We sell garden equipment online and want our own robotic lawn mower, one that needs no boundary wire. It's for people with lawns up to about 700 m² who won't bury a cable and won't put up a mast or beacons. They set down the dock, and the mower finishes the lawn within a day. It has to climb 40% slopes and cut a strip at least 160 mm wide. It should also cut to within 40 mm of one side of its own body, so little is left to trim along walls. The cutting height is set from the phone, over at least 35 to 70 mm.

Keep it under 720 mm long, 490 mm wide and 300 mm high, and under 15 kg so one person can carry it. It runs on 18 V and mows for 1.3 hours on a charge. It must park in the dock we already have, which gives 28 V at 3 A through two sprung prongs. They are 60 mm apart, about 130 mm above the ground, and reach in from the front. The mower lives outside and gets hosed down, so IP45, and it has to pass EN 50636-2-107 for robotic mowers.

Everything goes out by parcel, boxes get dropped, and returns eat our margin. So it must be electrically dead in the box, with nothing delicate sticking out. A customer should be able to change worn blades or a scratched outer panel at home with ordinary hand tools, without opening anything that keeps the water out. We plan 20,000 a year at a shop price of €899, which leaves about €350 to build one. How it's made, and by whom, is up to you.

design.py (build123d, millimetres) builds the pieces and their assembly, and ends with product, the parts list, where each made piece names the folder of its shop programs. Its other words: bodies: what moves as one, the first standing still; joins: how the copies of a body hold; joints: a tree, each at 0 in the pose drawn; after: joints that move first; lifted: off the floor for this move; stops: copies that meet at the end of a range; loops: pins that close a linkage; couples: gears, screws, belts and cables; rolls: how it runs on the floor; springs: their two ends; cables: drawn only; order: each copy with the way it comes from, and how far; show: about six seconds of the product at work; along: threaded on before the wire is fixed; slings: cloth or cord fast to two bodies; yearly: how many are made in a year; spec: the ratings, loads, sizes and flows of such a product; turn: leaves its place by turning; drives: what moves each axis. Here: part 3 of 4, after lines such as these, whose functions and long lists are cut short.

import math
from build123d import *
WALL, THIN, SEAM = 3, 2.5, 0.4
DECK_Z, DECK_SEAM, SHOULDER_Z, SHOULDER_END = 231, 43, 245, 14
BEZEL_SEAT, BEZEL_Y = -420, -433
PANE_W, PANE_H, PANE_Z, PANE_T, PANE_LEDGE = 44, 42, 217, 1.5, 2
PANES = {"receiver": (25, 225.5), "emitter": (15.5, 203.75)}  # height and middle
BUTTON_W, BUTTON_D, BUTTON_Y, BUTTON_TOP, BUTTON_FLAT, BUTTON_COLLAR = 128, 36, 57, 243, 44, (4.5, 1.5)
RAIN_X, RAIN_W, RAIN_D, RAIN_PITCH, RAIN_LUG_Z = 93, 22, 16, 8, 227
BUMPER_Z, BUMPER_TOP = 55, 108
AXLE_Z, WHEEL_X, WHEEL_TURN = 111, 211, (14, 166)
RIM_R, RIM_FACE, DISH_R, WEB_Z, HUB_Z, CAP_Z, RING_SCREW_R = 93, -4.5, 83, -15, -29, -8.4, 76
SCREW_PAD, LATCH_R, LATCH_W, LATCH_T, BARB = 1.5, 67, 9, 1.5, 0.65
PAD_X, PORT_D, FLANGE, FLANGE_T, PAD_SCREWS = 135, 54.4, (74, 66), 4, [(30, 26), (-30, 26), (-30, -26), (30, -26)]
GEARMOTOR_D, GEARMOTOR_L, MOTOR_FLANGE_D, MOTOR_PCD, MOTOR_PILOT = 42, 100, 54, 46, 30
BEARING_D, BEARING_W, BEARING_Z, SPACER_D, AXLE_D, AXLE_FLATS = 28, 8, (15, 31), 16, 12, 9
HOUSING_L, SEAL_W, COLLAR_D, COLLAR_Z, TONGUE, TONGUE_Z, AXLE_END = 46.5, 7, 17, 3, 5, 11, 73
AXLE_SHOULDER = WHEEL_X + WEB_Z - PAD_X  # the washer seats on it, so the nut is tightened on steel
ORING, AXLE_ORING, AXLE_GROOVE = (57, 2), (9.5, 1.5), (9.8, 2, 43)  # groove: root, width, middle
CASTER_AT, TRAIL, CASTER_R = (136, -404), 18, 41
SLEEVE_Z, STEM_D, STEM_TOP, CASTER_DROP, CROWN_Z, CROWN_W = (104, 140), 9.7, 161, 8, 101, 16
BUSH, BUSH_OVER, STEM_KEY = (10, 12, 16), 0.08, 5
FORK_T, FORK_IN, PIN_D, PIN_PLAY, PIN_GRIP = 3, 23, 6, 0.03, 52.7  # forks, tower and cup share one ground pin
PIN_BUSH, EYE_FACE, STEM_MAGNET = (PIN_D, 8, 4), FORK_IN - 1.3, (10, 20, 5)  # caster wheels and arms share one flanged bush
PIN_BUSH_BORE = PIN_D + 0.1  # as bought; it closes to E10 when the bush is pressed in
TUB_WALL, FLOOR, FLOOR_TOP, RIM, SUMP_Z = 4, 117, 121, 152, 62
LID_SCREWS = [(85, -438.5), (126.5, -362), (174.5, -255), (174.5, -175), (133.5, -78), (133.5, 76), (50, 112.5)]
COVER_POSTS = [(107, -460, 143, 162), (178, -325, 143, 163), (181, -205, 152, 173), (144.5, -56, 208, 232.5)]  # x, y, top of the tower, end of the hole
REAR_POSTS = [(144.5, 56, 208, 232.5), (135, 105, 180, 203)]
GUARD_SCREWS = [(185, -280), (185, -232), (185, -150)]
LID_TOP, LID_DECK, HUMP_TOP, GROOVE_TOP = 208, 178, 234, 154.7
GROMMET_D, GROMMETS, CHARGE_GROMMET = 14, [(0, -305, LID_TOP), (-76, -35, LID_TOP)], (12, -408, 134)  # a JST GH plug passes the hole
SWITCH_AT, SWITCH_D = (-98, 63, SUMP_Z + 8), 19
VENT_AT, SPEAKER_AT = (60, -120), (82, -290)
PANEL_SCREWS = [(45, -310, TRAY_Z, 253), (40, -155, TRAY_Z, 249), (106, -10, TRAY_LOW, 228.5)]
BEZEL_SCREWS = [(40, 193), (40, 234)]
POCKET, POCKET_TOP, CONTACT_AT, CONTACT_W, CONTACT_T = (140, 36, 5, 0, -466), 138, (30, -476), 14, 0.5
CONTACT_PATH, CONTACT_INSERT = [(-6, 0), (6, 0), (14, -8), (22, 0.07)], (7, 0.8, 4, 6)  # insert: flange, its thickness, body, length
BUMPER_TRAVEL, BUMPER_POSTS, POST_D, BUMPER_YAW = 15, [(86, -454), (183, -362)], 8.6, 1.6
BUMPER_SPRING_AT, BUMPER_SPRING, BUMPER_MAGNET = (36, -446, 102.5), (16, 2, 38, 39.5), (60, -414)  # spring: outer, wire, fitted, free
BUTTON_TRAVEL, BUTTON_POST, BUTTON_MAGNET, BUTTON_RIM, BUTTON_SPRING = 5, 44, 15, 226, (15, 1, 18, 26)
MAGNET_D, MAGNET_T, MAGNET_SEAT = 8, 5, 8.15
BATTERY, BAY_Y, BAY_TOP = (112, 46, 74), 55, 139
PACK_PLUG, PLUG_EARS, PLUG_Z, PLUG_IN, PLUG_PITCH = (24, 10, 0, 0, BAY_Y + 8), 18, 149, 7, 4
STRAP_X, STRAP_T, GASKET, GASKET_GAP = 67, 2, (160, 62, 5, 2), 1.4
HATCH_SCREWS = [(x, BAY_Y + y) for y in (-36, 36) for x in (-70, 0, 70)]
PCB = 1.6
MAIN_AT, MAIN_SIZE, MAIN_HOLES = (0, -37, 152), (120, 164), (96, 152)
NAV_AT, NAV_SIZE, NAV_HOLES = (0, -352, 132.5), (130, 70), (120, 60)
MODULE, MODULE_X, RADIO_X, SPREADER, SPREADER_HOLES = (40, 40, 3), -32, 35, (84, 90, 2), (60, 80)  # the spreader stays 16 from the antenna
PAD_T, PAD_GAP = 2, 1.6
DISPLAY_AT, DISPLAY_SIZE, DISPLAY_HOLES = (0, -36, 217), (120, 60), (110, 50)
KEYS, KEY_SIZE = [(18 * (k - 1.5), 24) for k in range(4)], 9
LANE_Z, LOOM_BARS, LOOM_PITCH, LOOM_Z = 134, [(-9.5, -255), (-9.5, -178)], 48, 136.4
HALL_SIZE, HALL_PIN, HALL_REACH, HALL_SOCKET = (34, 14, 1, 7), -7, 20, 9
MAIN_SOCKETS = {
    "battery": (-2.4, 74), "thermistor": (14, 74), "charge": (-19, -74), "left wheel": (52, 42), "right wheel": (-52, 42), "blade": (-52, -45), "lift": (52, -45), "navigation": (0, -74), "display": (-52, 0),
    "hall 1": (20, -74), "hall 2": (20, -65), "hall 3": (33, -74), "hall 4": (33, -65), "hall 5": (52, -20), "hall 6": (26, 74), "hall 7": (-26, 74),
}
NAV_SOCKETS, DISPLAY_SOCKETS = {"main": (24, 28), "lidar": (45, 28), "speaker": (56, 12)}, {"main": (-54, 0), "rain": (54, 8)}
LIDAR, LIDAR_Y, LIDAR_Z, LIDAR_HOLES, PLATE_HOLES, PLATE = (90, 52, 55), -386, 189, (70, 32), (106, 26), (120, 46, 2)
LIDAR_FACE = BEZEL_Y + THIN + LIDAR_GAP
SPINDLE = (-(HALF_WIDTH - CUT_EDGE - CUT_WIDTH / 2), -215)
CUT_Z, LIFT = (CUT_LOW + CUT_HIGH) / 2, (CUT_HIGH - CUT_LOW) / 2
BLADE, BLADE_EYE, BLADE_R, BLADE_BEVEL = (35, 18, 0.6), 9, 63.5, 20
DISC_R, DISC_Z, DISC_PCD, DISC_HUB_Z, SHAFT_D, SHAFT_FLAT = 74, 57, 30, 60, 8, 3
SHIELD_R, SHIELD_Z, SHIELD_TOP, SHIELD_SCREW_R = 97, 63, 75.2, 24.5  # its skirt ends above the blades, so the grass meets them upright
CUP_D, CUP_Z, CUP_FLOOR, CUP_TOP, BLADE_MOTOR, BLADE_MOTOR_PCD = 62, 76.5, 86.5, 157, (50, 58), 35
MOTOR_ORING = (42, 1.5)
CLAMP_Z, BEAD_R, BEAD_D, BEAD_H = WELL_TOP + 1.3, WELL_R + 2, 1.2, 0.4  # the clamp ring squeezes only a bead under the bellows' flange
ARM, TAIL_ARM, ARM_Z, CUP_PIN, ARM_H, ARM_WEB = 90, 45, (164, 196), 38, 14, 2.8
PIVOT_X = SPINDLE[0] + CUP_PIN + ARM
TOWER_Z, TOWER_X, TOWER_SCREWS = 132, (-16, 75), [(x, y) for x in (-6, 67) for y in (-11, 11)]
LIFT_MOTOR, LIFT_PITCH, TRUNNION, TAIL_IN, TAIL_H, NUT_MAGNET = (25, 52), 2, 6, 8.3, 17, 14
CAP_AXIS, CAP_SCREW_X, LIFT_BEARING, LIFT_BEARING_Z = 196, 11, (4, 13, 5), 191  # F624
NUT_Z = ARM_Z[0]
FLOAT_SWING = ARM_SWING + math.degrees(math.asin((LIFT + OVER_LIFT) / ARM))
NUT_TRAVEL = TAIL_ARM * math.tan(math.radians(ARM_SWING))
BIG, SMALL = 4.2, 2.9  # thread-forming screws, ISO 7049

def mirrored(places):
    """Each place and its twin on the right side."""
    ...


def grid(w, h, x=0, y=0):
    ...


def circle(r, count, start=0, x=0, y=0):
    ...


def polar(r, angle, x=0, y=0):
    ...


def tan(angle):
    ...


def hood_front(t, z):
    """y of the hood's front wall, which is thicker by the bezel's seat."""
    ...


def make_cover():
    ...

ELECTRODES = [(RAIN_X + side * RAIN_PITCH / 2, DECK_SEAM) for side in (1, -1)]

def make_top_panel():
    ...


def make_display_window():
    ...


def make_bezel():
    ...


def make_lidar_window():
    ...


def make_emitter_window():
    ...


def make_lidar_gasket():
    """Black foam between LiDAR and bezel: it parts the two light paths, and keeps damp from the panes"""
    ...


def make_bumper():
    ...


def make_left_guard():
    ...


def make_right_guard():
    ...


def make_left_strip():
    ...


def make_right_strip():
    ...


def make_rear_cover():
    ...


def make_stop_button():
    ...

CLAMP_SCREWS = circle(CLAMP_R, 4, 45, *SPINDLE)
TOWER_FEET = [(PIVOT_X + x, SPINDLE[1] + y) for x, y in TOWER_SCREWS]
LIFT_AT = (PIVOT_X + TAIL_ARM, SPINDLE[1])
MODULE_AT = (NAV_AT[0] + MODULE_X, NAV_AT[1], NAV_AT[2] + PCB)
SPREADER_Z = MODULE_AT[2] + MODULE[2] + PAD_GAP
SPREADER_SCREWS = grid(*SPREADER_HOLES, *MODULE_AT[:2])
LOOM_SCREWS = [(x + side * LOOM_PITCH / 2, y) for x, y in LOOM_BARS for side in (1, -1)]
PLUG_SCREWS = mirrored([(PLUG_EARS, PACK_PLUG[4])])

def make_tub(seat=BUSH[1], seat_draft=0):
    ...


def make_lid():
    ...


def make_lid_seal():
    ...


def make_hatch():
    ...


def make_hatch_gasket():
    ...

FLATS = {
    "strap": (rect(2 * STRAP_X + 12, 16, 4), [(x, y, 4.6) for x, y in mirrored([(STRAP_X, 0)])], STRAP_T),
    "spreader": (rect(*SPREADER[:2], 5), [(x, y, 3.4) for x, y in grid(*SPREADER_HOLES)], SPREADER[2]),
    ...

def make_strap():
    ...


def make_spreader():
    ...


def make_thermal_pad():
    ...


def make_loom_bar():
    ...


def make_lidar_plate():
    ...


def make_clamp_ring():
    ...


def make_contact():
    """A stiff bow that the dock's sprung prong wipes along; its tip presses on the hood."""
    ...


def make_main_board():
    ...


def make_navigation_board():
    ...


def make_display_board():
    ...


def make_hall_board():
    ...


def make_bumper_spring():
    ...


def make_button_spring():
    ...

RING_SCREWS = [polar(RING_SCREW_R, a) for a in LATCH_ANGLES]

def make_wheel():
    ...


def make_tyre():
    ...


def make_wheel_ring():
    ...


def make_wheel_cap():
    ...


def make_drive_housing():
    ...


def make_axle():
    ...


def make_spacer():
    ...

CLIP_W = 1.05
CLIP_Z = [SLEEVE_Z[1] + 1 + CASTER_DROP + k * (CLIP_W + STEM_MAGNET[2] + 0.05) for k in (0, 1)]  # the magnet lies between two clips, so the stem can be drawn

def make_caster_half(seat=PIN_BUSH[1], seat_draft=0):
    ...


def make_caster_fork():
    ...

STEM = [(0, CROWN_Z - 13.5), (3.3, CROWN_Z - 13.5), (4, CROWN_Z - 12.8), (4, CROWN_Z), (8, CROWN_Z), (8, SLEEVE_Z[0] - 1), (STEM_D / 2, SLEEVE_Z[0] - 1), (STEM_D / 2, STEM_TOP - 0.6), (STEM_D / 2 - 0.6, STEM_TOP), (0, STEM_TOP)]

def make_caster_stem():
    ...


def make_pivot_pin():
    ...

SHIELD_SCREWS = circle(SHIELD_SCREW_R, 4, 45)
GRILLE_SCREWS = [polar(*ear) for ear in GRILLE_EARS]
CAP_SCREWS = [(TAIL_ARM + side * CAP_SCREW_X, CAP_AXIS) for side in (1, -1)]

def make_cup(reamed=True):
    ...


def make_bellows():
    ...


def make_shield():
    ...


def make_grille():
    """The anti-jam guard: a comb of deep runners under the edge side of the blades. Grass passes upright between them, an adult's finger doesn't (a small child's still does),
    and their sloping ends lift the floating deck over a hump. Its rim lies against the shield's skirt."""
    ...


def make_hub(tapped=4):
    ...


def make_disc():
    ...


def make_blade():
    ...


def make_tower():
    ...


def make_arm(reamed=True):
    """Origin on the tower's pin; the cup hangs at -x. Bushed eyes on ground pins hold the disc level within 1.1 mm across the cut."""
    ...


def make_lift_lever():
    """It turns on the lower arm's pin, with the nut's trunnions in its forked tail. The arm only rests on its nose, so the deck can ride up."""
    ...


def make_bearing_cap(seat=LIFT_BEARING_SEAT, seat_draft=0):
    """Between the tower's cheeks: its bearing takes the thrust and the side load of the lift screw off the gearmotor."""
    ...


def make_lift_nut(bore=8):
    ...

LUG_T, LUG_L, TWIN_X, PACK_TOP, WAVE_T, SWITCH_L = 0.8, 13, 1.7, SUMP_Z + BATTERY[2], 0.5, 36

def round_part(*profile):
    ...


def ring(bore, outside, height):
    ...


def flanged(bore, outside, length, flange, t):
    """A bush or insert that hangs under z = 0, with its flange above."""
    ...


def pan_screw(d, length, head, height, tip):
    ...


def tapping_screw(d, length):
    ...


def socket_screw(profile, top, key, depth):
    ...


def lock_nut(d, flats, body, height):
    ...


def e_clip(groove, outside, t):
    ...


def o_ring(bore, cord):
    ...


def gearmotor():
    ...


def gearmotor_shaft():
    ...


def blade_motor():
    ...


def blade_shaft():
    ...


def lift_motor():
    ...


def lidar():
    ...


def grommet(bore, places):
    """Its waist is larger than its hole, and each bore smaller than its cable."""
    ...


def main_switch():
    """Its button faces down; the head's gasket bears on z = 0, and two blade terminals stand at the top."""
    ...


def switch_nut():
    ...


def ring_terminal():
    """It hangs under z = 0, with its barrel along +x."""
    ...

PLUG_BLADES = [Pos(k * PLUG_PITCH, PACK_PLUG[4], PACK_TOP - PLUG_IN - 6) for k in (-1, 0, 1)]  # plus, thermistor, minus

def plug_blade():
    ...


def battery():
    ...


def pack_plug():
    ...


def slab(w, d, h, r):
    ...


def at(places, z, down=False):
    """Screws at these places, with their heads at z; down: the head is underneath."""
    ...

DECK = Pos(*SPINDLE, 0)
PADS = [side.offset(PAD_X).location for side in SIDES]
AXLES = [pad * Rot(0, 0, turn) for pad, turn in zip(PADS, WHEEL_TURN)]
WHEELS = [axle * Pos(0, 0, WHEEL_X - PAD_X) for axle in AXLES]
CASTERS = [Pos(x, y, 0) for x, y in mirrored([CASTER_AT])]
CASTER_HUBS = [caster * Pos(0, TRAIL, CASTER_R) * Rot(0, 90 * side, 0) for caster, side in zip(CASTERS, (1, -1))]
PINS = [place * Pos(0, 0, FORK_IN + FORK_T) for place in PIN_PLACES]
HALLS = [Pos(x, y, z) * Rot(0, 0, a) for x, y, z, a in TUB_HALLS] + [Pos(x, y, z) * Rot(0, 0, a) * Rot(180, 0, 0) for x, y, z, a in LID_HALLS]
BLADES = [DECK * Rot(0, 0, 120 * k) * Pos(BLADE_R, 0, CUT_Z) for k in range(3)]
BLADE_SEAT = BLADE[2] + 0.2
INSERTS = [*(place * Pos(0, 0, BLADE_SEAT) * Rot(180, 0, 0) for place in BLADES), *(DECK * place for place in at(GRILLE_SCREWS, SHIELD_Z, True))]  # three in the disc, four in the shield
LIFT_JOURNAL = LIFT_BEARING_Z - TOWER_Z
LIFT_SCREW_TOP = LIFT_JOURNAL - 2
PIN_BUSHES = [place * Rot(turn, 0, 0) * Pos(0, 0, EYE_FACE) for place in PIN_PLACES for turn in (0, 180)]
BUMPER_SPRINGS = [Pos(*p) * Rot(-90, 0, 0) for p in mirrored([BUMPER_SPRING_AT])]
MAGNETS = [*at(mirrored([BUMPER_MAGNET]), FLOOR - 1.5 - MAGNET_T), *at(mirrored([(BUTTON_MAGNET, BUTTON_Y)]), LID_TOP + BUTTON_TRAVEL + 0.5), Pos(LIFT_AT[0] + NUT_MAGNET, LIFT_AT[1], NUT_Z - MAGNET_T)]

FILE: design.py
TERMINALS = [*(Pos(x, y, POCKET_TOP - CONTACT_T) * Rot(0, 0, 180 * (x > 0)) for x, y in mirrored([CONTACT_AT])), *(Pos(x, y, RAIN_LUG_Z) * Rot(0, 0, -90) for x, y in ELECTRODES)]

if __name__ == "__main__":
    big, small, small_long = tapping_screw(BIG, 13), tapping_screw(SMALL, 9.5), tapping_screw(SMALL, 13)
    m3, m3_long, m4 = pan_screw(3, 8, 5.6, 2.4, 0.36), pan_screw(3, 10, 5.6, 2.4, 0.36), pan_screw(4, 10, 8, 3.1, 0.48)
    cap_screw = socket_screw([(0, 4), (3.2, 4), (3.5, 3.6), (3.5, 0), (2, 0), (2, -9.5), (1.55, -10), (0, -10)], 4, 3, 2.2)
    blade_screw = socket_screw([(0, 3.4), (3.5, 3.4), (5, 1.8), (5, 1), (3, 1), (3, 0), (2, 0), (2, -5.5), (1.6, -6), (0, -6)], 3.4, 2.5, 1.8)
    inner_ring, outer_ring = ring(AXLE_D, 17.1, BEARING_W), round_part((8.6, 0.3), (12, 0.3), (12, 0), (14, 0), (14, 8), (12, 8), (12, 7.7), (8.6, 7.7))
    lip_seal = round_part((8, 0.5), (9, 0.5), (11, 5.5), (12.5, 5.5), (12.5, 0), (14.1, 0), (14.1, SEAL_W), (8, SEAL_W))
    bush, pin_bush = (flanged(bore, seat + BUSH_OVER, length, flange, 1) for bore, seat, length, flange in ((*BUSH, 18), (PIN_BUSH_BORE, *PIN_BUSH[1:], 12)))
    contact_insert = flanged(3, CONTACT_INSERT[2], CONTACT_INSERT[3] - CONTACT_INSERT[1], *CONTACT_INSERT[:2])
    single, lug, small_nut, bonded_seal, axle_oring = grommet(4, [0]), ring_terminal(), lock_nut(3, 5.5, 2.4, 4), ring(4.5, 7, 1), o_ring(*AXLE_ORING)
    pack_blade, key_pad, wave_washer, loom_bar = plug_blade(), slab(KEY_SIZE, KEY_SIZE, DECK_Z - THIN + 0.5 - DISPLAY_AT[2] - PCB, 1), ring(3.2, 7, WAVE_T), make_loom_bar()
    speaker = round_part((0, 3), (17, 1), (17, 0), (20, 0), (20, 4), (12, 8), (11, 8), (11, 15), (0, 15))
    lift_screw = round_part((0, -10), (2, -10), (2, 3), (3.4, 3), (3.4, 12), (4, 12.6), (4, LIFT_SCREW_TOP - 1), (2.8, LIFT_SCREW_TOP), (2.8, LIFT_JOURNAL),
                            (2, LIFT_JOURNAL), (2, LIFT_JOURNAL + 5.5), (1.5, LIFT_JOURNAL + 6), (0, LIFT_JOURNAL + 6))
    lift_inner, lift_outer = ring(LIFT_BEARING[0], 6.9, LIFT_BEARING[2]), round_part((3.5, 0.3), (5.5, 0.3), (5.5, 0), (7.5, 0), (7.5, 1), (6.5, 1), (6.5, 5), (5.5, 5), (5.5, 4.7), (3.5, 4.7))
    magnet, nut, washer, wide_washer, insert = round_part((0, 0), (MAGNET_D / 2, 0), (MAGNET_D / 2, MAGNET_T), (0, MAGNET_T)), lock_nut(8, 13, 6.8, 9.2), ring(8.4, 24, 2), ring(5.3, 15, 1.2), round_part((2, 0), (2.5, 0), (2.5, -6), (2, -6))
    pin_clip, stem_clip, stem_magnet, oring, motor, shaft = e_clip(5, 11, 0.7), e_clip(8, 16, 1), ring(*STEM_MAGNET), o_ring(*ORING), gearmotor(), gearmotor_shaft()
    wheel, tyre, wheel_ring, wheel_cap, housing, axle, spacer = make_wheel(), make_tyre(), make_wheel_ring(), make_wheel_cap(), make_drive_housing(), make_axle(), make_spacer()
    caster_half, fork, stem, pin, arm, blade = make_caster_half(), make_caster_fork(), make_caster_stem(), make_pivot_pin(), make_arm(), make_blade()
    hall, contact, bumper_spring, button_spring = make_hall_board(), make_contact(), make_bumper_spring(), make_button_spring()
    assembly = Compound(children=[
        Location() * make_tub(),  # Tub-1
        Location() * make_lid(),  # Lid-1
        Location() * make_lid_seal(),  # Lid seal-1
        *[place * big for place in at(mirrored(LID_SCREWS), RIM + WALL)],  # Lid screw
        *[Pos(*p) * single for p in GROMMETS],  # Grommet
        Pos(*CHARGE_GROMMET) * grommet(2.1, [TWIN_X, -TWIN_X]),  # Twin grommet-1
        Pos(*VENT_AT, LID_TOP) * round_part((0, 0), (7, 0), (7, 0.4), (0, 0.4)),  # Vent-1
        Location() * make_cover(),  # Cover-1
        *[place * big for place in at(mirrored(COVER_POSTS + REAR_POSTS), lambda p: p[2] - THIN, True)],  # Cover screw
        Location() * make_top_panel(),  # Top panel-1
        *[place * small for place in at(mirrored(PANEL_SCREWS), lambda p: p[2] - WALL, True)],  # Panel screw
        *[place * m3_long for place in at(ELECTRODES, DECK_Z)],  # Rain electrode
        *[place * small_nut for place in at(ELECTRODES, RAIN_LUG_Z - LUG_T, True)],  # Electrode nut
        *[place * lug for place in TERMINALS],  # Ring terminal
        Location() * make_display_window(),  # Display window-1
        Location() * make_rear_cover(),  # Rear cover-1
        Location() * make_left_strip(),  # Left strip-1
        Location() * make_right_strip(),  # Right strip-1
        Location() * make_left_guard(),  # Left guard-1
        Location() * make_right_guard(),  # Right guard-1
        *[place * big for place in at(mirrored(GUARD_SCREWS), FLOOR - 3.05, True)],  # Guard screw
        Location() * make_bezel(),  # Bezel-1
        Pos(0, BEZEL_Y + PANE_T, PANES["receiver"][1]) * Rot(90, 0, 0) * make_lidar_window(),  # LiDAR window-1
        Pos(0, BEZEL_Y + PANE_T, PANES["emitter"][1]) * Rot(90, 0, 0) * make_emitter_window(),  # Emitter window-1
        Pos(0, LIDAR_FACE, PANE_Z) * Rot(90, 0, 0) * make_lidar_gasket(),  # LiDAR gasket-1
        *[Pos(x, hood_front(WALL, z) + 0.03, z) * Rot(-90, 0, 0) * small for x, z in mirrored(BEZEL_SCREWS)],  # Bezel screw
        Pos(0, LIDAR_Y, LIDAR_Z) * lidar(),  # LiDAR-1
        Pos(0, LIDAR_Y, LIDAR_Z - PLATE[2]) * make_lidar_plate(),  # LiDAR plate-1
        *[place * m3 for place in at(grid(*LIDAR_HOLES, 0, LIDAR_Y), LIDAR_Z - PLATE[2], True)],  # LiDAR screw
        *[place * big for place in at(grid(*PLATE_HOLES, 0, LIDAR_Y), LIDAR_Z)],  # Plate screw
        Pos(0, BUTTON_Y, 0) * make_stop_button(),  # Stop button-1
        *[place * button_spring for place in at(mirrored([(BUTTON_POST, BUTTON_Y)]), LID_TOP)],  # Button spring
        Location() * make_bumper(),  # Bumper-1
        *[place * bumper_spring for place in BUMPER_SPRINGS],  # Bumper spring
        *[place * wide_washer for place in at(mirrored(BUMPER_POSTS), BUMPER_TOP - WALL - 0.3, True)],  # Bumper washer
        *[place * big for place in at(mirrored(BUMPER_POSTS), BUMPER_TOP - WALL - 1.5, True)],  # Bumper screw
        *[place * magnet for place in MAGNETS],  # Magnet
        *[place * contact for place in at(mirrored([CONTACT_AT]), POCKET_TOP)],  # Contact
        *[place * contact_insert for place in at(mirrored([CONTACT_AT]), POCKET_TOP + CONTACT_INSERT[1], True)],  # Contact insert
        *[place * wave_washer for place in at(mirrored([CONTACT_AT]), POCKET_TOP - CONTACT_T - LUG_T, True)],  # Contact washer
        *[place * m3 for place in at(mirrored([CONTACT_AT]), POCKET_TOP - CONTACT_T - LUG_T - WAVE_T, True)],  # Contact screw
        Pos(*SWITCH_AT) * main_switch(),  # Main switch-1
        Pos(*SWITCH_AT) * Pos(0, 0, WALL) * switch_nut(),  # Switch nut-1
        Location() * battery(),  # Battery-1
        Location() * pack_plug(),  # Battery plug-1
        *[place * pack_blade for place in PLUG_BLADES],  # Plug blade
        *[place * small for place in at(PLUG_SCREWS, PLUG_Z + 2)],  # Plug screw
        *[place * loom_bar for place in at(LOOM_BARS, LOOM_Z)],  # Loom bar
        *[place * small for place in at(LOOM_SCREWS, LOOM_Z + 2)],  # Loom screw
        Pos(0, BAY_Y - 12, BAY_TOP - 4.2) * slab(100, 16, 4.2, 2),  # Battery pad-1
        Pos(0, BAY_Y, SUMP_Z - STRAP_T) * make_strap(),  # Strap-1
        *[place * big for place in at(mirrored([(STRAP_X, BAY_Y)]), SUMP_Z - STRAP_T, True)],  # Strap screw
        Pos(0, BAY_Y, SUMP_Z) * make_hatch(),  # Hatch-1

        Pos(0, BAY_Y, SUMP_Z - GASKET[3]) * make_hatch_gasket(),  # Hatch gasket-1
        *[place * big for place in at(HATCH_SCREWS, SUMP_Z - GASKET_GAP - WALL, True)],  # Hatch screw
        Pos(*MAIN_AT) * make_main_board(),  # Main board-1
        Pos(*NAV_AT) * make_navigation_board(),  # Navigation board-1
        Pos(*MODULE_AT) * slab(*MODULE, 1),  # Compute module-1
        Pos(*MODULE_AT[:2], SPREADER_Z) * make_spreader(),  # Heat spreader-1
        Pos(*MODULE_AT[:2], SPREADER_Z - (PAD_GAP + PAD_T) / 2) * make_thermal_pad(),  # Thermal pad-1
        *[place * small for place in at(SPREADER_SCREWS, SPREADER_Z + SPREADER[2])],  # Spreader screw
        Pos(*DISPLAY_AT) * make_display_board(),  # Display board-1
        *[Pos(*DISPLAY_AT) * place * key_pad for place in at(KEYS, PCB)],  # Key pad
        *[place * small for holes, (x, y, z) in ((MAIN_HOLES, MAIN_AT), (DISPLAY_HOLES, DISPLAY_AT), (NAV_HOLES, NAV_AT)) for place in at(grid(*holes, x, y), z + PCB)],  # Board screw
        *[place * hall for place in HALLS],  # Hall board
        *[place * Pos(0, 0, PCB) * small for place in HALLS],  # Hall screw
        Pos(*SPEAKER_AT, FLOOR_TOP) * speaker,  # Speaker-1
        *[pad * housing for pad in PADS],  # Drive housing
        *[pad * Pos(0, 0, 0.5) * oring for pad in PADS],  # Housing O-ring
        *[pad * place * big for pad in PADS for place in at(PAD_SCREWS, FLANGE_T)],  # Housing screw
        *[pad * motor for pad in PADS],  # Wheel gearmotor
        *[place * shaft for place in AXLES],  # Gearmotor shaft
        *[pad * place * cap_screw for pad in PADS for place in at(circle(MOTOR_PCD / 2, 4), FLANGE_T + 1)],  # Gearmotor screw
        *[pad * place * bonded_seal for pad in PADS for place in at(circle(MOTOR_PCD / 2, 4), FLANGE_T)],  # Bonded seal
        *[pad * Pos(0, 0, z) * outer_ring for pad in PADS for z in BEARING_Z],  # Bearing outer ring
        *[pad * Pos(0, 0, z) * inner_ring for pad in PADS for z in BEARING_Z],  # Bearing inner ring
        *[pad * Pos(0, 0, z + BEARING_W) * spacer for pad in PADS for z in BEARING_Z],  # Spacer
        *[pad * Pos(0, 0, HOUSING_L - SEAL_W - 0.3) * lip_seal for pad in PADS],  # Lip seal
        *[place * axle for place in AXLES],  # Axle
        *[pad * Pos(0, 0, AXLE_GROOVE[2]) * axle_oring for pad in PADS],  # Axle O-ring
        *[place * wheel for place in WHEELS],  # Wheel
        *[place * tyre for place in WHEELS],  # Tyre
        *[place * wheel_ring for place in WHEELS],  # Wheel ring
        *[place * screw * small_long for place in WHEELS for screw in at(RING_SCREWS, WEB_Z - TUB_WALL - SCREW_PAD, True)],  # Ring screw
        *[place * Pos(0, 0, WEB_Z) * washer for place in WHEELS],  # Wheel washer
        *[place * Pos(0, 0, WEB_Z + 2) * nut for place in WHEELS],  # Wheel nut
        *[place * wheel_cap for place in WHEELS],  # Wheel cap
        *[caster * Pos(0, 0, z) * Rot(turn, 0, 0) * bush for caster in CASTERS for z, turn in zip(SLEEVE_Z, (180, 0))],  # Caster bush
        *[caster * stem for caster in CASTERS],  # Caster stem
        *[caster * fork for caster in CASTERS],  # Caster fork
        *[caster * Pos(0, 0, CROWN_Z - FORK_T) * Rot(180, 0, 0) * nut for caster in CASTERS],  # Stem nut
        *[caster * Pos(0, 0, z + 0.02) * Rot(0, 0, 90) * stem_clip for z in CLIP_Z for caster in CASTERS],  # Stem clip
        *[caster * Pos(0, 0, CLIP_Z[0] + CLIP_W) * stem_magnet for caster in CASTERS],  # Stem magnet
        *[hub * Rot(turn, 0, 0) * caster_half for hub in CASTER_HUBS for turn in (0, 180)],  # Caster half
        *[place * pin for place in PINS],  # Pivot pin
        *[place * pin_bush for place in PIN_BUSHES],  # Pin bush
        *[place * Pos(0, 0, -PIN_GRIP - 0.72) * Rot(0, 0, 90) * pin_clip for place in PINS],  # Pin clip
        Pos(PIVOT_X, SPINDLE[1], 0) * make_tower(),  # Lift tower-1
        *[place * big for place in at(TOWER_FEET, TOWER_Z + FORK_T)],  # Tower screw
        Pos(*LIFT_AT, TOWER_Z) * lift_motor(),  # Lift motor-1
        Pos(*LIFT_AT, TOWER_Z) * lift_screw,  # Lift screw-1
        *[place * m3 for place in at(circle(8.5, 2, 0, *LIFT_AT), TOWER_Z + FORK_T)],  # Lift motor screw
        Pos(*LIFT_AT, NUT_Z) * make_lift_nut(),  # Lift nut-1
        Pos(PIVOT_X, SPINDLE[1], ARM_Z[0]) * make_lift_lever(),  # Lift lever-1
        Pos(*LIFT_AT, 0) * make_bearing_cap(),  # Bearing cap-1
        Pos(*LIFT_AT, LIFT_BEARING_Z) * lift_outer,  # Lift bearing outer ring-1
        Pos(*LIFT_AT, LIFT_BEARING_Z) * lift_inner,  # Lift bearing inner ring-1
        *[Pos(PIVOT_X + x, SPINDLE[1] + side * (FORK_IN + FORK_T), z) * Rot(-90 * side, 0, 0) * small for side in (1, -1) for x, z in CAP_SCREWS],  # Cap screw
        *[Pos(PIVOT_X, SPINDLE[1], z) * arm for z in ARM_Z],  # Lift arm
        DECK * make_cup(),  # Cup-1
        DECK * make_bellows(),  # Bellows-1
        DECK * Pos(0, 0, CLAMP_Z) * make_clamp_ring(),  # Clamp ring-1
        *[place * big for place in at(CLAMP_SCREWS, CLAMP_Z + FLATS["clamp_ring"][2])],  # Clamp screw
        DECK * blade_motor(),  # Blade motor-1
        DECK * Pos(0, 0, CUP_FLOOR + WALL - 0.57) * o_ring(*MOTOR_ORING),  # Motor O-ring-1
        DECK * blade_shaft(),  # Blade shaft-1
        *[DECK * place * m4 for place in at(circle(BLADE_MOTOR_PCD / 2, 4), CUP_FLOOR, True)],  # Blade motor screw
        DECK * make_shield(),  # Shield-1
        *[DECK * place * small_long for place in at(SHIELD_SCREWS, SHIELD_TOP - THIN, True)],  # Shield screw
        DECK * make_grille(),  # Anti-jam guard-1
        *[DECK * place * m4 for place in at(GRILLE_SCREWS, SHIELD_Z - WALL, True)],  # Grille screw
        DECK * make_hub(),  # Hub-1
        *[DECK * place * m4 for place in at([(0, 0)], DISC_HUB_Z - 2, True) + at(circle(DISC_PCD / 2, 3, 60), DISC_Z, True)],  # Disc screw
        DECK * make_disc(),  # Disc-1
        *[place * insert for place in INSERTS],  # Insert
        *[place * blade for place in BLADES],  # Blade
        *[place * Pos(0, 0, BLADE_SEAT) * Rot(180, 0, 0) * blade_screw for place in BLADES],  # Blade screw
    ])


def copies(piece, *numbers):
    return [f"{piece}-{n}" for n in numbers]


def first(piece, count, start=1):
    return copies(piece, *range(start, start + count))


def made(folder, material, finish, **more):
    return {"folder": folder, "material": material, "finish": finish, **more}


def bought(name, material, finish, grams=None, **more):
    return {"bought": name, "material": material, "finish": finish, **({"grams": grams} if grams else {}), **more}


def stainless(name):
    return bought(name, "stainless steel", "stainless steel")


def tapped(places, z0, z1, d, pitch, male=False):
    return [{"male": male, "d": d, "pitch": pitch, "from": [x, y, z0], "to": [x, y, z1]} for x, y in places]


def put(names, way=(0, 0, 1), travel=60):
    return {"put": [names] if isinstance(names, str) else names, "from": list(way), "travel": travel}


def group(name, base, steps, way=(0, 0, 1), travel=150, path=None):
    """Steps that build a group aside, and then put it in."""
    return [{"group": name, "steps": [{"put": [base] if isinstance(base, str) else base}, *steps]}, {"put": ["@" + name], "path": path} if path else put("@" + name, way, travel)]


UP, DOWN, FRONT, BACK = (0, 0, 1), (0, 0, -1), (0, -1, 0), (0, 1, 0)
HANDS = [(1, "left", 1), (2, "right", -1)]
SILVER, DARK, BLACK, RED = "#aeb0b3 paint", "#4d4e50 plastic", "#2b2b2d plastic", "#e8252a plastic"
GEARMOTOR = "brushless motor with planetary gearbox, 42 mm, 18 V 30 W 3600 rpm, 72:1, with Hall sensors"
SPINDLE_MOTOR = "brushless motor 50 mm, 18 V 65 W 3000 rpm, two 608 bearings, with Hall sensors and winding thermistor"
LIFT_UNIT = "geared motor 25 mm, 18 V 4 W, 100:1, with encoder and Tr8x2 lead screw with a 4 mm end journal"
PLUG_UNIT = "keyed 3-blade battery plug 20 A, panel mount"
SWITCH_UNIT = "latching push switch 19 mm, 24 V DC 20 A, IP67, with panel gasket and nut"
SCREW_TURNS = NUT_TRAVEL / LIFT_PITCH * 360


def drive_steps(n, hand, side):
    out, inward, near, far = (side, 0, 0), (-side, 0, 0), 2 * n - 1, 2 * n
    return [*group(hand + " drive", f"Drive housing-{n}", [
        put([f"Bearing outer ring-{near}", f"Bearing inner ring-{near}"], inward), put(f"Axle-{n}", inward, 90), put(f"Spacer-{near}", out),
        put([f"Bearing outer ring-{far}", f"Bearing inner ring-{far}"], out), put(f"Axle O-ring-{n}", out), put(f"Spacer-{far}", out), put(f"Lip seal-{n}", out),
        put([f"Wheel gearmotor-{n}", f"Gearmotor shaft-{n}"], inward), *[put(first(piece, 4, 4 * n - 3), out, 80) for piece in ("Bonded seal", "Gearmotor screw")], put(f"Housing O-ring-{n}", inward, 110),
    ], out), put(first("Housing screw", 4, 4 * n - 3), out, 80)]


def caster_steps(n, hand, side):
    return [*group(hand + " caster", f"Caster fork-{n}", [
        put(f"Caster stem-{n}"), put(f"Stem nut-{n}", DOWN, 70), *group(hand + " caster wheel", f"Caster half-{2 * n}", [put(f"Caster half-{2 * n - 1}", (side, 0, 0)), put(f"Pin bush-{2 * n + 7}", (side, 0, 0)), put(f"Pin bush-{2 * n + 8}", (-side, 0, 0))], DOWN, 90),
        put(f"Pivot pin-{4 + n}", (side, 0, 0)), put(f"Pin clip-{4 + n}", (0, -1, 0), 40),
    ], DOWN, 160), put(f"Stem clip-{n}", FRONT, 20), put(f"Stem magnet-{n}"), put(f"Stem clip-{n + 2}", FRONT, 20)]


def wheel_steps(n, hand, side):
    out = (side, 0, 0)
    return [*group(hand + " wheel", f"Wheel-{n}", [put(f"Tyre-{n}", out), put(f"Wheel ring-{n}", out), put(first("Ring screw", 3, 3 * n - 2), (-side, 0, 0))], out, 80),
            put(f"Wheel washer-{n}", out), put(f"Wheel nut-{n}", out), put(f"Wheel cap-{n}", out)]


def arm_steps(n, hand):
    bushes, pins = first("Pin bush", 4, 4 * n - 3), (2 * n - 1, 2 * n)
    return [*group(hand + " arm", f"Lift arm-{n}", [put(bushes[::2], BACK, 20), put(bushes[1::2], FRONT, 20)], UP, 60), put(copies("Pivot pin", *pins), BACK, 58), put(copies("Pin clip", *pins), UP, 14)]


def cable(d, colour, *corners, on_deck=0):
    """Straight legs with bends of over three diameters; the first on_deck corners move with the deck."""
    points = [Vector(*corner) for corner in corners]
    ways = [(b - a).normalized() for a, b in zip(points, points[1:])]
    through = [(0, points[0], ways[0])]
    for k, (corner, a, b) in enumerate(zip(points[1:], ways, ways[1:]), 1):
        reach = 3.2 * d * tan(a.get_angle(b) / 2)
        through += [(k, corner - a * reach, a), (k, corner + b * reach, b)]
    through.append((len(points), points[-1], ways[-1]))
    return {"d": d, "finish": colour + " rubber", "through": [["deck" if k < on_deck else "chassis", list(p), list(way)] for k, p, way in through]}


def plug(board, socket, height, shift=0):
    """Down from this height into a socket."""
    x, y = board[0] + socket[0] + shift, board[1] + socket[1]
    return [(x, y, height), (x, y, board[2] + PCB)]


def to_main(name, height, shift=0):
    return plug(MAIN_AT, MAIN_SOCKETS[name], height, shift)


def from_hall(n, height):
    x, y, z = (HALLS[n - 1] * Pos(HALL_SOCKET, 0, PCB)).position
    return [(x, y, z), (x, y, height)]


def from_pack(k, height):
    return [(k * PLUG_PITCH, PACK_PLUG[4], z) for z in (PLUG_Z + 4, height)]


def from_switch(k, height):
    return [(SWITCH_AT[0] + k * PLUG_PITCH, SWITCH_AT[1], z) for z in (SWITCH_AT[2] + SWITCH_L, height)]


def from_terminal(n, length):
    return [tuple((TERMINALS[n - 1] * Pos(LUG_L + along, 0, -1.8)).position) for along in (0, length)]


def lane(x):
    """Under the loom bars and the lift arms, from the nose to the main board."""
    return [(x, -265, LANE_Z), (x, -163, LANE_Z)]


LIDAR_GROMMET, DISPLAY_GROMMET = (place[:2] for place in GROMMETS)
DISPLAY_TOP = DISPLAY_AT[2] + PCB
RAIN_SOCKET = (DISPLAY_SOCKETS["rain"][0] + 3, DISPLAY_AT[1] + DISPLAY_SOCKETS["rain"][1], DISPLAY_TOP + 2.5)
CABLES = [
    cable(3.6, "red", *from_pack(-1, 166), *from_switch(1, 166)[::-1]),
    cable(3.6, "red", *from_switch(-1, 140), (-70, 28, 150), (-62, 22, 186), *to_main("battery", 186, -3.6)),
    cable(3.6, "black", *from_pack(1, 186), *to_main("battery", 186, 3.6)),
    cable(1.4, "white", *from_pack(0, 174), (6, 50, 174), *to_main("thermistor", 172)),
    *[cable(6, "black", (side * (PAD_X - GEARMOTOR_L), 0, AXLE_Z), (side * 12, 0, AXLE_Z), (side * 12, -48, AXLE_Z), (side * 88, -48, AXLE_Z), (side * 88, -48, 179), *to_main(hand + " wheel", 179)) for _, hand, side in HANDS],
    cable(6, "black", (*SPINDLE, CUP_FLOOR + WALL + BLADE_MOTOR[1]), (*SPINDLE, 174), (SPINDLE[0], -178, 174), (SPINDLE[0] - 28, -138, 176), (SPINDLE[0], -82, 186), *to_main("blade", 186), on_deck=3),
    cable(3.6, "grey", (LIFT_AT[0], LIFT_AT[1] + LIFT_MOTOR[0] / 2 - 0.3, 88), *[(LIFT_AT[0], y, z) for y, z in ((-190.5, 88), (-190.5, 129), (-165, 129), (-165, 174))], *to_main("lift", 174)),
    *[cable(3.2, "grey", *from_hall(n, 162), *detour, (x, -310, 162), *lane(x), (x, -135, z), *to_main(f"hall {n}", z))
      for n, x, z, detour in ((1, 2.5, 170, []), (2, -1, 174, []), (3, 6, 170, []), (4, -4.5, 178, [(-88, -360, 162), (-20, -345, 162)]))],
    cable(3.2, "grey", *from_hall(5, 170), (110, -125, 170), *to_main("hall 5", 170)),
    *[cable(3.2, "grey", *from_hall(5 + n, 182), (side * 102, BUTTON_Y, 182), (side * 102, 84, 170), (side * 26, 84, 176), *to_main(f"hall {5 + n}", 174)) for n, _, side in HANDS],  # loops let the lid lift
    cable(4.5, "black", *plug(NAV_AT, NAV_SOCKETS["main"], 156)[::-1], (-11, -295, 150), *lane(-11), (-11, -135, 178), *to_main("navigation", 178)),
    cable(4.5, "black", (0, LIDAR_Y + LIDAR[1] / 2, 228), (*LIDAR_GROMMET, 228), (*LIDAR_GROMMET, 184), (-120, -300, 178), (-100, -340, 172), *plug(NAV_AT, NAV_SOCKETS["lidar"], 172)),  # 240 mm to spare
    *[cable(1, colour, *[(SPEAKER_AT[0] + 2 * side, SPEAKER_AT[1], z) for z in (FLOOR_TOP + 15, 153 + side)], *plug(NAV_AT, NAV_SOCKETS["speaker"], 153 + side, side)) for colour, side in (("red", -1), ("black", 1))],
    *[cable(2.4, colour, *from_terminal(1 + (side < 0), 11), (CHARGE_GROMMET[0] + side * TWIN_X - 6, -460, FLOOR - 4.5),
            *[(CHARGE_GROMMET[0] + side * TWIN_X, CHARGE_GROMMET[1], z) for z in (FLOOR - 4.5, 150)], (-24 + 2 * side, -300, 148), *lane(-24 + 2 * side), (-24 + 2 * side, -135, 176), *to_main("charge", 176, 2 * side)) for colour, side in (("red", 1), ("black", -1))],
    cable(4.5, "black", (DISPLAY_SOCKETS["main"][0] - 3, DISPLAY_AT[1], DISPLAY_TOP + 2.5), (*DISPLAY_GROMMET, DISPLAY_TOP + 2.5), (*DISPLAY_GROMMET, 188), (-112, -20, 176), (-112, 32, 164), (-76, 24, 168), (-72, -16, 171), *to_main("display", 171)),  # 170 mm to spare
    *[cable(1.4, "white", *from_terminal(n, 4), (x, 18, 212), (x, -105 - 2 * way, 212), (74 - 2 * way, -105 - 2 * way, 212), (74 - 2 * way, -55, 212), (74 - 2 * way, RAIN_SOCKET[1] - way, RAIN_SOCKET[2]),
            (RAIN_SOCKET[0], RAIN_SOCKET[1] - way, RAIN_SOCKET[2])) for n, (x, _), way in zip((3, 4), ELECTRODES, (1, -1))],  # a loop lets the cover lift
]

product = {
    "name": "KDRM308 robotic lawn mower",
    "yearly": 20000,
    "pieces": {
        "Cover": made("cover", "ASA", SILVER),
        "Top panel": made("top_panel", "ASA", DARK),
        "Display window": made("display_window", "PC", "#47484b plastic"),
        "Rear cover": made("rear_cover", "ASA", "#404143 plastic"),
        "Left strip": made("left_strip", "ASA", RED),
        "Right strip": made("right_strip", "ASA", RED),
        "Left guard": made("left_guard", "PP", BLACK),
        "Right guard": made("right_guard", "PP", BLACK),
        "Bezel": made("bezel", "PC-ABS", BLACK),
        "LiDAR window": made("lidar_window", "PC", "#5b5d61 plastic"),
        "Emitter window": made("emitter_window", "PC", "#5b5d61 plastic"),
        "LiDAR gasket": made("lidar_gasket", "foam", "black foam"),
        "Stop button": made("stop_button", "ASA", RED),
        "Bumper": made("bumper", "PC-ABS", "#363638 plastic"),
        "Tub": made("tub", "PC-ABS", BLACK),
        "Lid": made("lid", "PC-ABS", BLACK),
        "Hatch": made("hatch", "PC-ABS", BLACK),
        "Hatch gasket": made("hatch_gasket", "foam", "black foam"),
        "Strap": made("strap", "galvanised steel DX51D", "zinc steel"),
        "Heat spreader": made("spreader", "aluminium 5052-H32", "aluminium"),
        "Thermal pad": made("thermal_pad", "silicone", "#7fa6c9 rubber"),
        "Loom bar": made("loom_bar", "PP", BLACK),
        "LiDAR plate": made("lidar_plate", "galvanised steel DX51D", "zinc steel"),
        "Contact": made("contact", "phosphor bronze", "nickel", flexible=True),
        "Main board": made("main_board", "FR4", "green"),
        "Navigation board": made("navigation_board", "FR4", "green"),
        "Display board": made("display_board", "FR4", "green"),
        "Hall board": made("hall_board", "FR4", "green"),
        "Bumper spring": made("bumper_spring", "stainless steel 304", "stainless steel"),
        "Button spring": made("button_spring", "stainless steel 304", "stainless steel"),
        "Wheel": made("wheel", "PA6-GF30", BLACK),
        "Tyre": made("tyre", "TPE", "#303032 rubber"),
        "Wheel ring": made("wheel_ring", "ASA", "#d42a2c plastic"),
        "Wheel cap": made("wheel_cap", "ASA", "#3b3b3d plastic"),
        "Drive housing": made("drive_housing", "aluminium A380", "aluminium"),
        "Axle": made("axle", "stainless steel 303", "stainless steel", threads=tapped([(0, 0)], AXLE_END, AXLE_SHOULDER + 2, 8, 1.25, True)),
        "Spacer": made("spacer", "stainless steel 303", "stainless steel"),
        "Caster half": made("caster_half", "PA6", BLACK),
        "Caster fork": made("caster_fork", "galvanised steel DX51D", "black paint"),
        "Caster stem": made("caster_stem", "stainless steel 304", "stainless steel", threads=tapped([(0, 0)], STEM[0][1], CROWN_Z - 2, 8, 1.25, True)),
        "Pivot pin": made("pivot_pin", "stainless steel 304", "stainless steel"),
        "Lift tower": made("tower", "galvanised steel DX51D", "zinc steel"),
        "Lift arm": made("arm", "PA6-GF30", BLACK),
        "Lift lever": made("lift_lever", "PA6-GF30", BLACK),
        "Bearing cap": made("bearing_cap", "PA6-GF30", BLACK),
        "Lift nut": made("lift_nut", "PA6-GF30", "white plastic", threads=tapped([(0, 0)], -6, 6, 8, LIFT_PITCH)),
        "Cup": made("cup", "PA6-GF30", BLACK),
        "Bellows": made("bellows", "rubber EPDM", "black rubber"),
        "Clamp ring": made("clamp_ring", "galvanised steel DX51D", "zinc steel"),
        "Shield": made("shield", "PP-GF30", BLACK),
        "Anti-jam guard": made("grille", "PP-GF30", BLACK),
        "Hub": made("hub", "aluminium A380", "aluminium", threads=tapped(circle(DISC_PCD / 2, 3, 60), DISC_HUB_Z, DISC_HUB_Z + 7.5, 4, 0.7)),
        "Disc": made("disc", "PA6-GF30", BLACK),
        "Blade": made("blade", "stainless steel 420", "stainless steel"),
        "Wheel gearmotor": bought(GEARMOTOR, "steel", "aluminium", 830, threads=tapped(circle(MOTOR_PCD / 2, 4), 0, -7, 4, 0.7)),
        "Gearmotor shaft": bought(GEARMOTOR, "steel", "steel", 17),
        "Blade motor": bought(SPINDLE_MOTOR, "steel", "zinc steel", 520, threads=tapped(circle(BLADE_MOTOR_PCD / 2, 4), CUP_FLOOR + WALL, CUP_FLOOR + WALL + 8, 4, 0.7)),
        "Blade shaft": bought(SPINDLE_MOTOR, "steel", "steel", 29, threads=tapped([(0, 0)], DISC_HUB_Z + 2, DISC_HUB_Z + 12, 4, 0.7)),
        "Lift motor": bought(LIFT_UNIT, "steel", "zinc steel", 100, threads=tapped(circle(8.5, 2), 0, -6, 3, 0.5)),
        "Lift screw": bought(LIFT_UNIT, "stainless steel", "stainless steel", 25, threads=tapped([(0, 0)], LIFT_SCREW_TOP, 12.6, 8, LIFT_PITCH, True)),
        "LiDAR": bought("solid-state flash LiDAR module 12 V 5 W, USB 2.0, IP67, class 1", "aluminium", "black paint", 350, threads=tapped(grid(*LIDAR_HOLES), 0, 8, 3, 0.5)),
        "Battery": bought("lithium-ion pack 18 V 5.5 Ah 99 Wh, 5S2P 18650, with protection board, thermistor and blade socket", "ABS", "#2458a6 plastic", 800),
        "Compute module": bought("castellated system-on-module 40 x 40, quad Cortex-A55, 2 GB LPDDR4, 16 GB eMMC, 5 V 3 W", "FR4", "green", 12),
        "Main switch": bought(SWITCH_UNIT, "stainless steel", "stainless steel", 28, threads=tapped([(0, 0)], 14, 0, SWITCH_D, 1, True)),
        "Switch nut": bought(SWITCH_UNIT, "brass", "nickel", threads=tapped([(0, 0)], 0, 3, SWITCH_D, 1)),
        "Battery plug": bought(PLUG_UNIT, "PA6", BLACK),
        "Plug blade": bought(PLUG_UNIT, "brass", "tin"),
        "Battery pad": bought("self-adhesive foam pad 100 x 16", "foam", "black foam"),
        "Speaker": bought("waterproof speaker 40 mm 4 ohm 3 W", "steel", "black plastic", 30),
        "Vent": bought("self-adhesive vent 14 mm, ePTFE membrane on a PET carrier", "PET", "white plastic"),
        "Lid seal": bought("self-adhesive closed-cell EPDM foam seal 4 x 4, spliced to a ring", "foam", "black foam"),
        "Grommet": bought("split sealing grommet for a 14 mm hole and a 4.5 mm cable", "rubber EPDM", "black rubber"),
        "Twin grommet": bought("split sealing grommet for a 14 mm hole and two 2.4 mm wires", "rubber EPDM", "black rubber"),
        "Key pad": bought("self-adhesive conductive foam pad 9 x 9 x 13", "foam", "#8a8a80 foam"),  # carries a touch key up to the window; drawn squeezed
        "Ring terminal": bought("crimp ring terminal M3", "copper", "tin"),
        "Contact insert": bought("flanged heat-set insert M3x6, knurled 4.5 for a 4.0 hole, nickel-plated", "brass", "nickel", threads=tapped([(0, 0)], CONTACT_INSERT[1], CONTACT_INSERT[1] - CONTACT_INSERT[3], 3, 0.5)),
        "Contact washer": stainless("DIN137 M3"),
        "Bonded seal": bought("bonded sealing washer M4, 4.5x7x1, with NBR lip", "stainless steel", "stainless steel"),
        "Lip seal": bought("radial shaft seal DIN 3760 A 16x28x7", "rubber NBR", "black rubber"),
        **{f"{name} O-ring": {"bought": f"ORING {bore}x{cord}"} for name, (bore, cord) in (("Housing", ORING), ("Axle", AXLE_ORING), ("Motor", MOTOR_ORING))},
        "Bearing outer ring": bought("ball bearing 6001-2RS", "steel", "steel", 14),
        "Bearing inner ring": bought("ball bearing 6001-2RS", "steel", "steel", 7),
        "Lift bearing outer ring": bought("flanged ball bearing F624-ZZ", "steel", "steel", 2.5),
        "Lift bearing inner ring": bought("flanged ball bearing F624-ZZ", "steel", "steel", 1),
        "Pin bush": bought("flanged plain bush 6x8x5, bore E10 once pressed in", "acetal (POM)", "#d8d2b0 plastic"),
        "Caster bush": bought("flanged plain bush 10x12x17", "acetal (POM)", "#d8d2b0 plastic"),
        "Magnet": {"bought": f"MAGNET {MAGNET_D}x{MAGNET_T}"},
        "Stem magnet": bought("ring magnet 20x10x5", "steel", "nickel"),
        "Blade screw": bought("mower blade shoulder screw M4x6 with locking patch", "stainless steel", "stainless steel", threads=tapped([(0, 0)], 0, -6, 4, 0.7, True)),
        "Insert": {"bought": "INSERT M4x6"},
        "Bumper washer": bought("wide washer ISO 7093 M5", "stainless steel", "stainless steel"),
        "Wheel washer": bought("wide washer ISO 7093 M8", "stainless steel", "stainless steel"),
        "Pin clip": stainless("DIN6799 5"),
        "Stem clip": stainless("DIN6799 8"),
        **{f"{name} nut": stainless(f"ISO10511 M{d}") for name, d in (("Wheel", 8), ("Stem", 8), ("Electrode", 3))},
        "Rain electrode": stainless("ISO7045 M3x10"),
        # These seven kinds are bought with a locking patch, which their standard names can't say
        "Gearmotor screw": stainless("ISO4762 M4x10"),
        **{f"{name} screw": stainless("ISO7045 M4x10") for name in ("Blade motor", "Disc", "Grille")},
        **{f"{name} screw": stainless("ISO7045 M3x8") for name in ("LiDAR", "Lift motor", "Contact")},
        **{f"{name} screw": stainless("TAPPING 4.2x13") for name in ("Lid", "Cover", "Guard", "Bumper", "Strap", "Hatch", "Housing", "Tower", "Plate", "Clamp")},
        **{f"{name} screw": stainless("TAPPING 2.9x9.5") for name in ("Panel", "Bezel", "Board", "Hall", "Plug", "Loom", "Spreader", "Cap")},
        **{f"{name} screw": stainless("TAPPING 2.9x13") for name in ("Ring", "Shield")},
    },
    "bodies": {
        "chassis": ["Tub-1"],
        **{f"{hand} wheel": [*(f"{piece}-{n}" for piece in ("Wheel", "Tyre", "Wheel ring", "Wheel cap", "Wheel washer", "Wheel nut", "Axle", "Axle O-ring", "Gearmotor shaft")),
                             *first("Bearing inner ring", 2, 2 * n - 1), *first("Spacer", 2, 2 * n - 1), *first("Ring screw", 3, 3 * n - 2)] for n, hand, _ in HANDS},
        **{f"{hand} caster": [*(f"{piece}-{n}" for piece in ("Caster stem", "Caster fork", "Stem nut", "Stem clip", "Stem magnet")), f"Stem clip-{n + 2}", f"Pivot pin-{4 + n}", f"Pin clip-{4 + n}"] for n, hand, _ in HANDS},
        **{f"{hand} caster wheel": [*first("Caster half", 2, 2 * n - 1), *first("Pin bush", 2, 2 * n + 7)] for n, hand, _ in HANDS},
        "lift screw": ["Lift screw-1", "Lift bearing inner ring-1"],
        "lift nut": ["Lift nut-1", "Magnet-5"],
        "lift lever": ["Lift lever-1"],
        "lower arm": ["Lift arm-1", *first("Pin bush", 4)],
        "upper arm": ["Lift arm-2", *first("Pin bush", 4, 5)],
        "deck": ["Cup-1", "Bellows-1", "Blade motor-1", "Motor O-ring-1", "Shield-1", "Anti-jam guard-1", *first("Blade motor screw", 4), *first("Shield screw", 4), *first("Grille screw", 4), *first("Insert", 4, 4), *copies("Pivot pin", 2, 4), *copies("Pin clip", 2, 4)],
        "disc": ["Blade shaft-1", "Hub-1", "Disc-1", *first("Disc screw", 4), *first("Insert", 3), *first("Blade screw", 3)],
        **{f"blade {n}": [f"Blade-{n}"] for n in (1, 2, 3)},
        "bumper": ["Bumper-1", *first("Magnet", 2)],
        "stop button": ["Stop button-1", *first("Magnet", 2, 3)],
    },
    "joins": [
        *[[name, "Cover-1", "glue"] for name in ("Left strip-1", "Right strip-1")],
        ["Display window-1", "Top panel-1", "glue"], ["LiDAR window-1", "Bezel-1", "glue"], ["Emitter window-1", "Bezel-1", "glue"], ["LiDAR gasket-1", "LiDAR-1", "glue"],
        ["Compute module-1", "Navigation board-1", "solder"], ["Thermal pad-1", "Compute module-1", "glue"], ["Vent-1", "Lid-1", "glue"], ["Speaker-1", "Tub-1", "glue"], ["Battery pad-1", "Tub-1", "glue"],
        *[[name, "Display board-1", "glue"] for name in first("Key pad", 4)], ["Hatch gasket-1", "Hatch-1", "glue"], ["Lid seal-1", "Lid-1", "glue"],
        *[[f"Magnet-{n}", seat, "glue"] for n, seat in enumerate(["Bumper-1"] * 2 + ["Stop button-1"] * 2 + ["Lift nut-1"], 1)],
        *[[name, "Tub-1", "press"] for name in first("Caster bush", 4)],  # flanged, and twice as long as the stem lets it move
        *[[name, seat, "press"] for name, seat in zip(first("Pin bush", 12), copies("Lift arm", 1, 1, 1, 1, 2, 2, 2, 2) + first("Caster half", 4))],
        ["Lift bearing outer ring-1", "Bearing cap-1", "press"],  # the deck's weight bears on its flange
        *[[name, "Lid-1", "press"] for name in first("Grommet", 2)], ["Twin grommet-1", "Tub-1", "press"],  # the rubber's waist is 1.2 over its hole
        *[[name, "Disc-1", "press"] for name in first("Insert", 3)], *[[name, "Shield-1", "press"] for name in first("Insert", 4, 4)], *[[name, "Tub-1", "press"] for name in first("Contact insert", 2)],  # knurled, and melted in
        *[join for n in (1, 2) for join in (
            [f"Tyre-{n}", f"Wheel-{n}", "overmould"], [f"Wheel cap-{n}", f"Wheel-{n}", "snap"], [f"Lip seal-{n}", f"Drive housing-{n}", "press"],
            [f"Caster half-{2 * n - 1}", f"Caster half-{2 * n}", "weld"])],
    ],

    "joints": [
        *[joint for n, hand, side in HANDS for joint in (
            {"name": f"{hand} wheel", "type": "hinge", "on": "chassis", "moves": f"{hand} wheel", "at": [side * WHEEL_X, 0, AXLE_Z], "axis": [1, 0, 0]},
            {"name": f"{hand} caster", "type": "turn-slide", "on": "chassis", "moves": f"{hand} caster", "at": [side * CASTER_AT[0], CASTER_AT[1], FLOOR], "axis": UP, "range": {"slide": [-CASTER_DROP, 0], "turn": [-180, 180]}, "lifted": True},  # it swivels without end
            {"name": f"{hand} caster wheel", "type": "hinge", "on": f"{hand} caster", "moves": f"{hand} caster wheel", "at": [side * CASTER_AT[0], CASTER_AT[1] + TRAIL, CASTER_R], "axis": [1, 0, 0]})],
        # The self-locking lift screw swings the lever, on which the lower of two parallel arms rests; they carry the deck from 30 to 80 mm. The controller ends its travel, counting from the deck-zero switch.
        {"name": "deck lift", "type": "hinge", "on": "chassis", "moves": "lift screw", "at": [*LIFT_AT, TOWER_Z], "axis": UP, "range": [-SCREW_TURNS, SCREW_TURNS]},
        {"name": "lift nut", "type": "slide", "on": "chassis", "moves": "lift nut", "at": [*LIFT_AT, NUT_Z], "axis": UP, "range": [-NUT_TRAVEL, NUT_TRAVEL]},
        {"name": "lift lever", "type": "hinge", "on": "chassis", "moves": "lift lever", "at": [PIVOT_X, SPINDLE[1], ARM_Z[0]], "axis": BACK},
        {"name": "lower arm", "type": "hinge", "on": "lift lever", "moves": "lower arm", "at": [PIVOT_X, SPINDLE[1], ARM_Z[0]], "axis": BACK, "range": [0, FLOAT_SWING], "after": {"deck lift": -SCREW_TURNS}},  # the deck's float
        {"name": "upper arm", "type": "hinge", "on": "chassis", "moves": "upper arm", "at": [PIVOT_X, SPINDLE[1], ARM_Z[1]], "axis": BACK},
        {"name": "deck", "type": "hinge", "on": "lower arm", "moves": "deck", "at": [PIVOT_X - ARM, SPINDLE[1], ARM_Z[0]], "axis": BACK},
        {"name": "disc", "type": "hinge", "on": "deck", "moves": "disc", "at": [*SPINDLE, CUP_FLOOR], "axis": UP},
        *[{"name": f"blade {n}", "type": "hinge", "on": "disc", "moves": f"blade {n}", "at": [*polar(BLADE_R, 120 * (n - 1), *SPINDLE), CUT_Z], "axis": UP} for n in (1, 2, 3)],
        {"name": "bumper", "type": "slide", "on": "chassis", "moves": "bumper", "at": [0, BUMPER_POSTS[0][1], BUMPER_TOP], "axis": BACK, "range": [0, BUMPER_TRAVEL]},
        {"name": "stop button", "type": "slide", "on": "chassis", "moves": "stop button", "at": [0, BUTTON_Y, BUTTON_RIM], "axis": DOWN, "range": [0, BUTTON_TRAVEL]},
    ],
    "loops": [
        {"between": ["upper arm", "deck"], "at": [PIVOT_X - ARM, SPINDLE[1], ARM_Z[1]], "axis": BACK},
        {"between": ["lift lever", "lift nut"], "type": "slot", "at": [*LIFT_AT, NUT_Z], "axis": BACK, "along": [1, 0, 0]},
    ],
    "couples": [{"follows": "lift nut", "drive": "deck lift", "ratio": -LIFT_PITCH / 360, "between": ["Lift nut-1", "Lift screw-1"]}],
    "stops": [
        *[{"joint": f"{hand} caster.slide", "at": z, "between": [f"{piece}-{n}", f"Caster bush-{2 * n - k}"]} for n, hand, _ in HANDS for z, piece, k in ((0, "Caster stem", 1), (-CASTER_DROP, "Stem clip", 0))],
        {"joint": "lower arm", "at": 0, "between": ["Lift arm-1", "Lift lever-1"]}, {"joint": "lower arm", "at": FLOAT_SWING, "between": ["Shield-1", "Tub-1"]},
        {"joint": "bumper", "at": 0, "between": ["Bumper-1", "Tub-1"]}, {"joint": "bumper", "at": BUMPER_TRAVEL, "between": ["Bumper-1", "Tub-1"]},
        {"joint": "stop button", "at": 0, "between": ["Stop button-1", "Rear cover-1"]}, {"joint": "stop button", "at": BUTTON_TRAVEL, "between": ["Stop button-1", "Lid-1"]},
    ],
    "slings": [["Bellows-1", "chassis", "deck"]],  # a rubber bellows, clamped to both; it folds, but never comes taut
    "springs": [
        *[{"copy": f"Bumper spring-{n}", "from": ["bumper", [x, y, z]], "to": ["chassis", [x, y + BUMPER_SPRING[2], z]]} for n, (x, y, z) in enumerate(mirrored([BUMPER_SPRING_AT]), 1)],
        *[{"copy": f"Button spring-{n}", "from": ["chassis", [side * BUTTON_POST, BUTTON_Y, LID_TOP]], "to": ["stop button", [side * BUTTON_POST, BUTTON_Y, BUTTON_RIM]]} for n, _, side in HANDS],
    ],
    "drives": [
        *[{"joint": f"{hand} wheel", "by": [f"Wheel gearmotor-{n}", f"Gearmotor shaft-{n}"], "rated": 4, "peak": 7, "speed": 300} for n, hand, _ in HANDS],
        {"joint": "disc", "by": ["Blade motor-1", "Blade shaft-1"], "rated": 0.2, "peak": 0.28, "speed": 18000},
        {"joint": "deck lift", "by": ["Lift motor-1", "Lift screw-1"], "rated": 0.25, "peak": 0.6, "speed": 360},
    ],
    "rolls": {"along": FRONT, "wheels": [*[[f"{hand} wheel", f"Tyre-{n}"] for n, hand, _ in HANDS], *[[f"{hand} caster wheel", *first("Caster half", 2, 2 * n - 1)] for n, hand, _ in HANDS]]},
    # Rails, all from the main board:
    #   pack 18 V (15 to 21), 4 A mean, 15 A peak: 2.5 mm2 leads through the main switch to an XT60 plug and a 15 A fuse; thermistor lead to the controller
    #   dock 28 V 3 A, by the two contacts, a 4 A fuse, blocking diodes and a surge clamp to the charger, 21 V 3.3 A; the controller reads both and ends the charge
    #   motors 18 V behind the cut-off FET, which either stop channel or the controller opens; a stop is latched until the controller arms it anew
    #   12 V 0.5 A for the LiDAR; 5 V 1.5 A for the navigation board; 3.3 V 0.3 A for controller, display and sensors
    # Wheel motors (2.1 A, 3.5 A peak): an MP6536 bridge and a shunt each; one 8-core cable each, with the Hall lines
    # Blade motor (4.5 A, 6 A peak): three BTN8982; a 9-core cable with its Hall lines and its thermistor, by which the controller holds it under 90 C
    # After a stop the bridges brake on the charge of their capacitors; before they fail, a relay behind a Zener diode drops and shorts each wheel motor, so that the mower can't run away on a slope
    # Lift motor (1 A peak): a DRV8871, which holds it to 0.43 A, its rated torque, when the deck is blocked; 5-core cable with its encoder line
    # Hall boards 1 and 2 (bumper), 3 and 4 (casters lifted), 5 (deck zero), 6 and 7 (stop button): a 3-core cable each to a controller input
    # LiDAR (USB) and speaker: navigation board, which has a 6-core link. Rain electrodes: display board, which has an 8-core link
    "cables": CABLES,
    "order": [
        {"put": ["Tub-1"]}, put(copies("Caster bush", 1, 3), DOWN), put(copies("Caster bush", 2, 4)), put("Main switch-1", DOWN), put("Switch nut-1"),
        put("Bellows-1"), put("Clamp ring-1"), put(first("Clamp screw", 4)),
        *group("spindle", "Cup-1", [put("Motor O-ring-1", UP, 150), put(["Blade motor-1", "Blade shaft-1"], UP, 150), put(first("Blade motor screw", 4), DOWN)]),
        *group("lift", "Lift tower-1", [put(["Lift motor-1", "Lift screw-1"], DOWN, 80), put(first("Lift motor screw", 2), UP, 80)]), put(first("Tower screw", 4), UP, 80),
        put(first("Hall board", 5)), put(first("Hall screw", 5)), put(["Battery plug-1", *first("Plug blade", 3)]), put(first("Plug screw", 2)),
        *group("lever", "Lift nut-1", [put("Magnet-5"), put("Lift lever-1", (-1, 0, 0), 30)], UP, 60), *arm_steps(1, "lower"), *arm_steps(2, "upper"),
        *group("cap", "Bearing cap-1", [put(["Lift bearing outer ring-1", "Lift bearing inner ring-1"], DOWN)], UP, 30), put(first("Cap screw", 2), BACK), put(first("Cap screw", 2, 3), FRONT),
        *[step for hand in HANDS for step in drive_steps(*hand)],
        put("Twin grommet-1"), *[put(first(piece, 2), DOWN) for piece in ("Contact insert", "Contact", "Ring terminal", "Contact washer", "Contact screw")],
        *group("bumper", "Bumper-1", [put(first("Magnet", 2)), put(first("Bumper spring", 2))], DOWN, 80), put(first("Bumper washer", 4), DOWN), put(first("Bumper screw", 4), DOWN),
        *[step for hand in HANDS for step in caster_steps(*hand)],
        put("Speaker-1"), *group("navigation", "Navigation board-1", [put("Compute module-1")]), put(first("Board screw", 4, 9)), put("Thermal pad-1"), put("Heat spreader-1"), put(first("Spreader screw", 4)),
        put("Main board-1"), put(first("Board screw", 4)), put(first("Loom bar", 2)), put(first("Loom screw", 4)),
        # The lid is fitted out first; its four leads are plugged in while it is held 120 mm above the tub
        *group("lid", "Lid-1", [
            put("Lid seal-1", DOWN), put(first("Hall board", 2, 6), DOWN), put(first("Hall screw", 2, 6), DOWN), put(first("Grommet", 2)), put("Vent-1"),
            *group("lidar", "LiDAR-1", [put("LiDAR plate-1", DOWN), put(first("LiDAR screw", 4), DOWN), put("LiDAR gasket-1", FRONT)]), put(first("Plate screw", 4)),
            put("Display board-1"), put(first("Board screw", 4, 5)), put(first("Key pad", 4)),
        ]), put(first("Lid screw", 14)),
        put(first("Button spring", 2)), *group("button", "Stop button-1", [put(first("Magnet", 2, 3), DOWN)]),
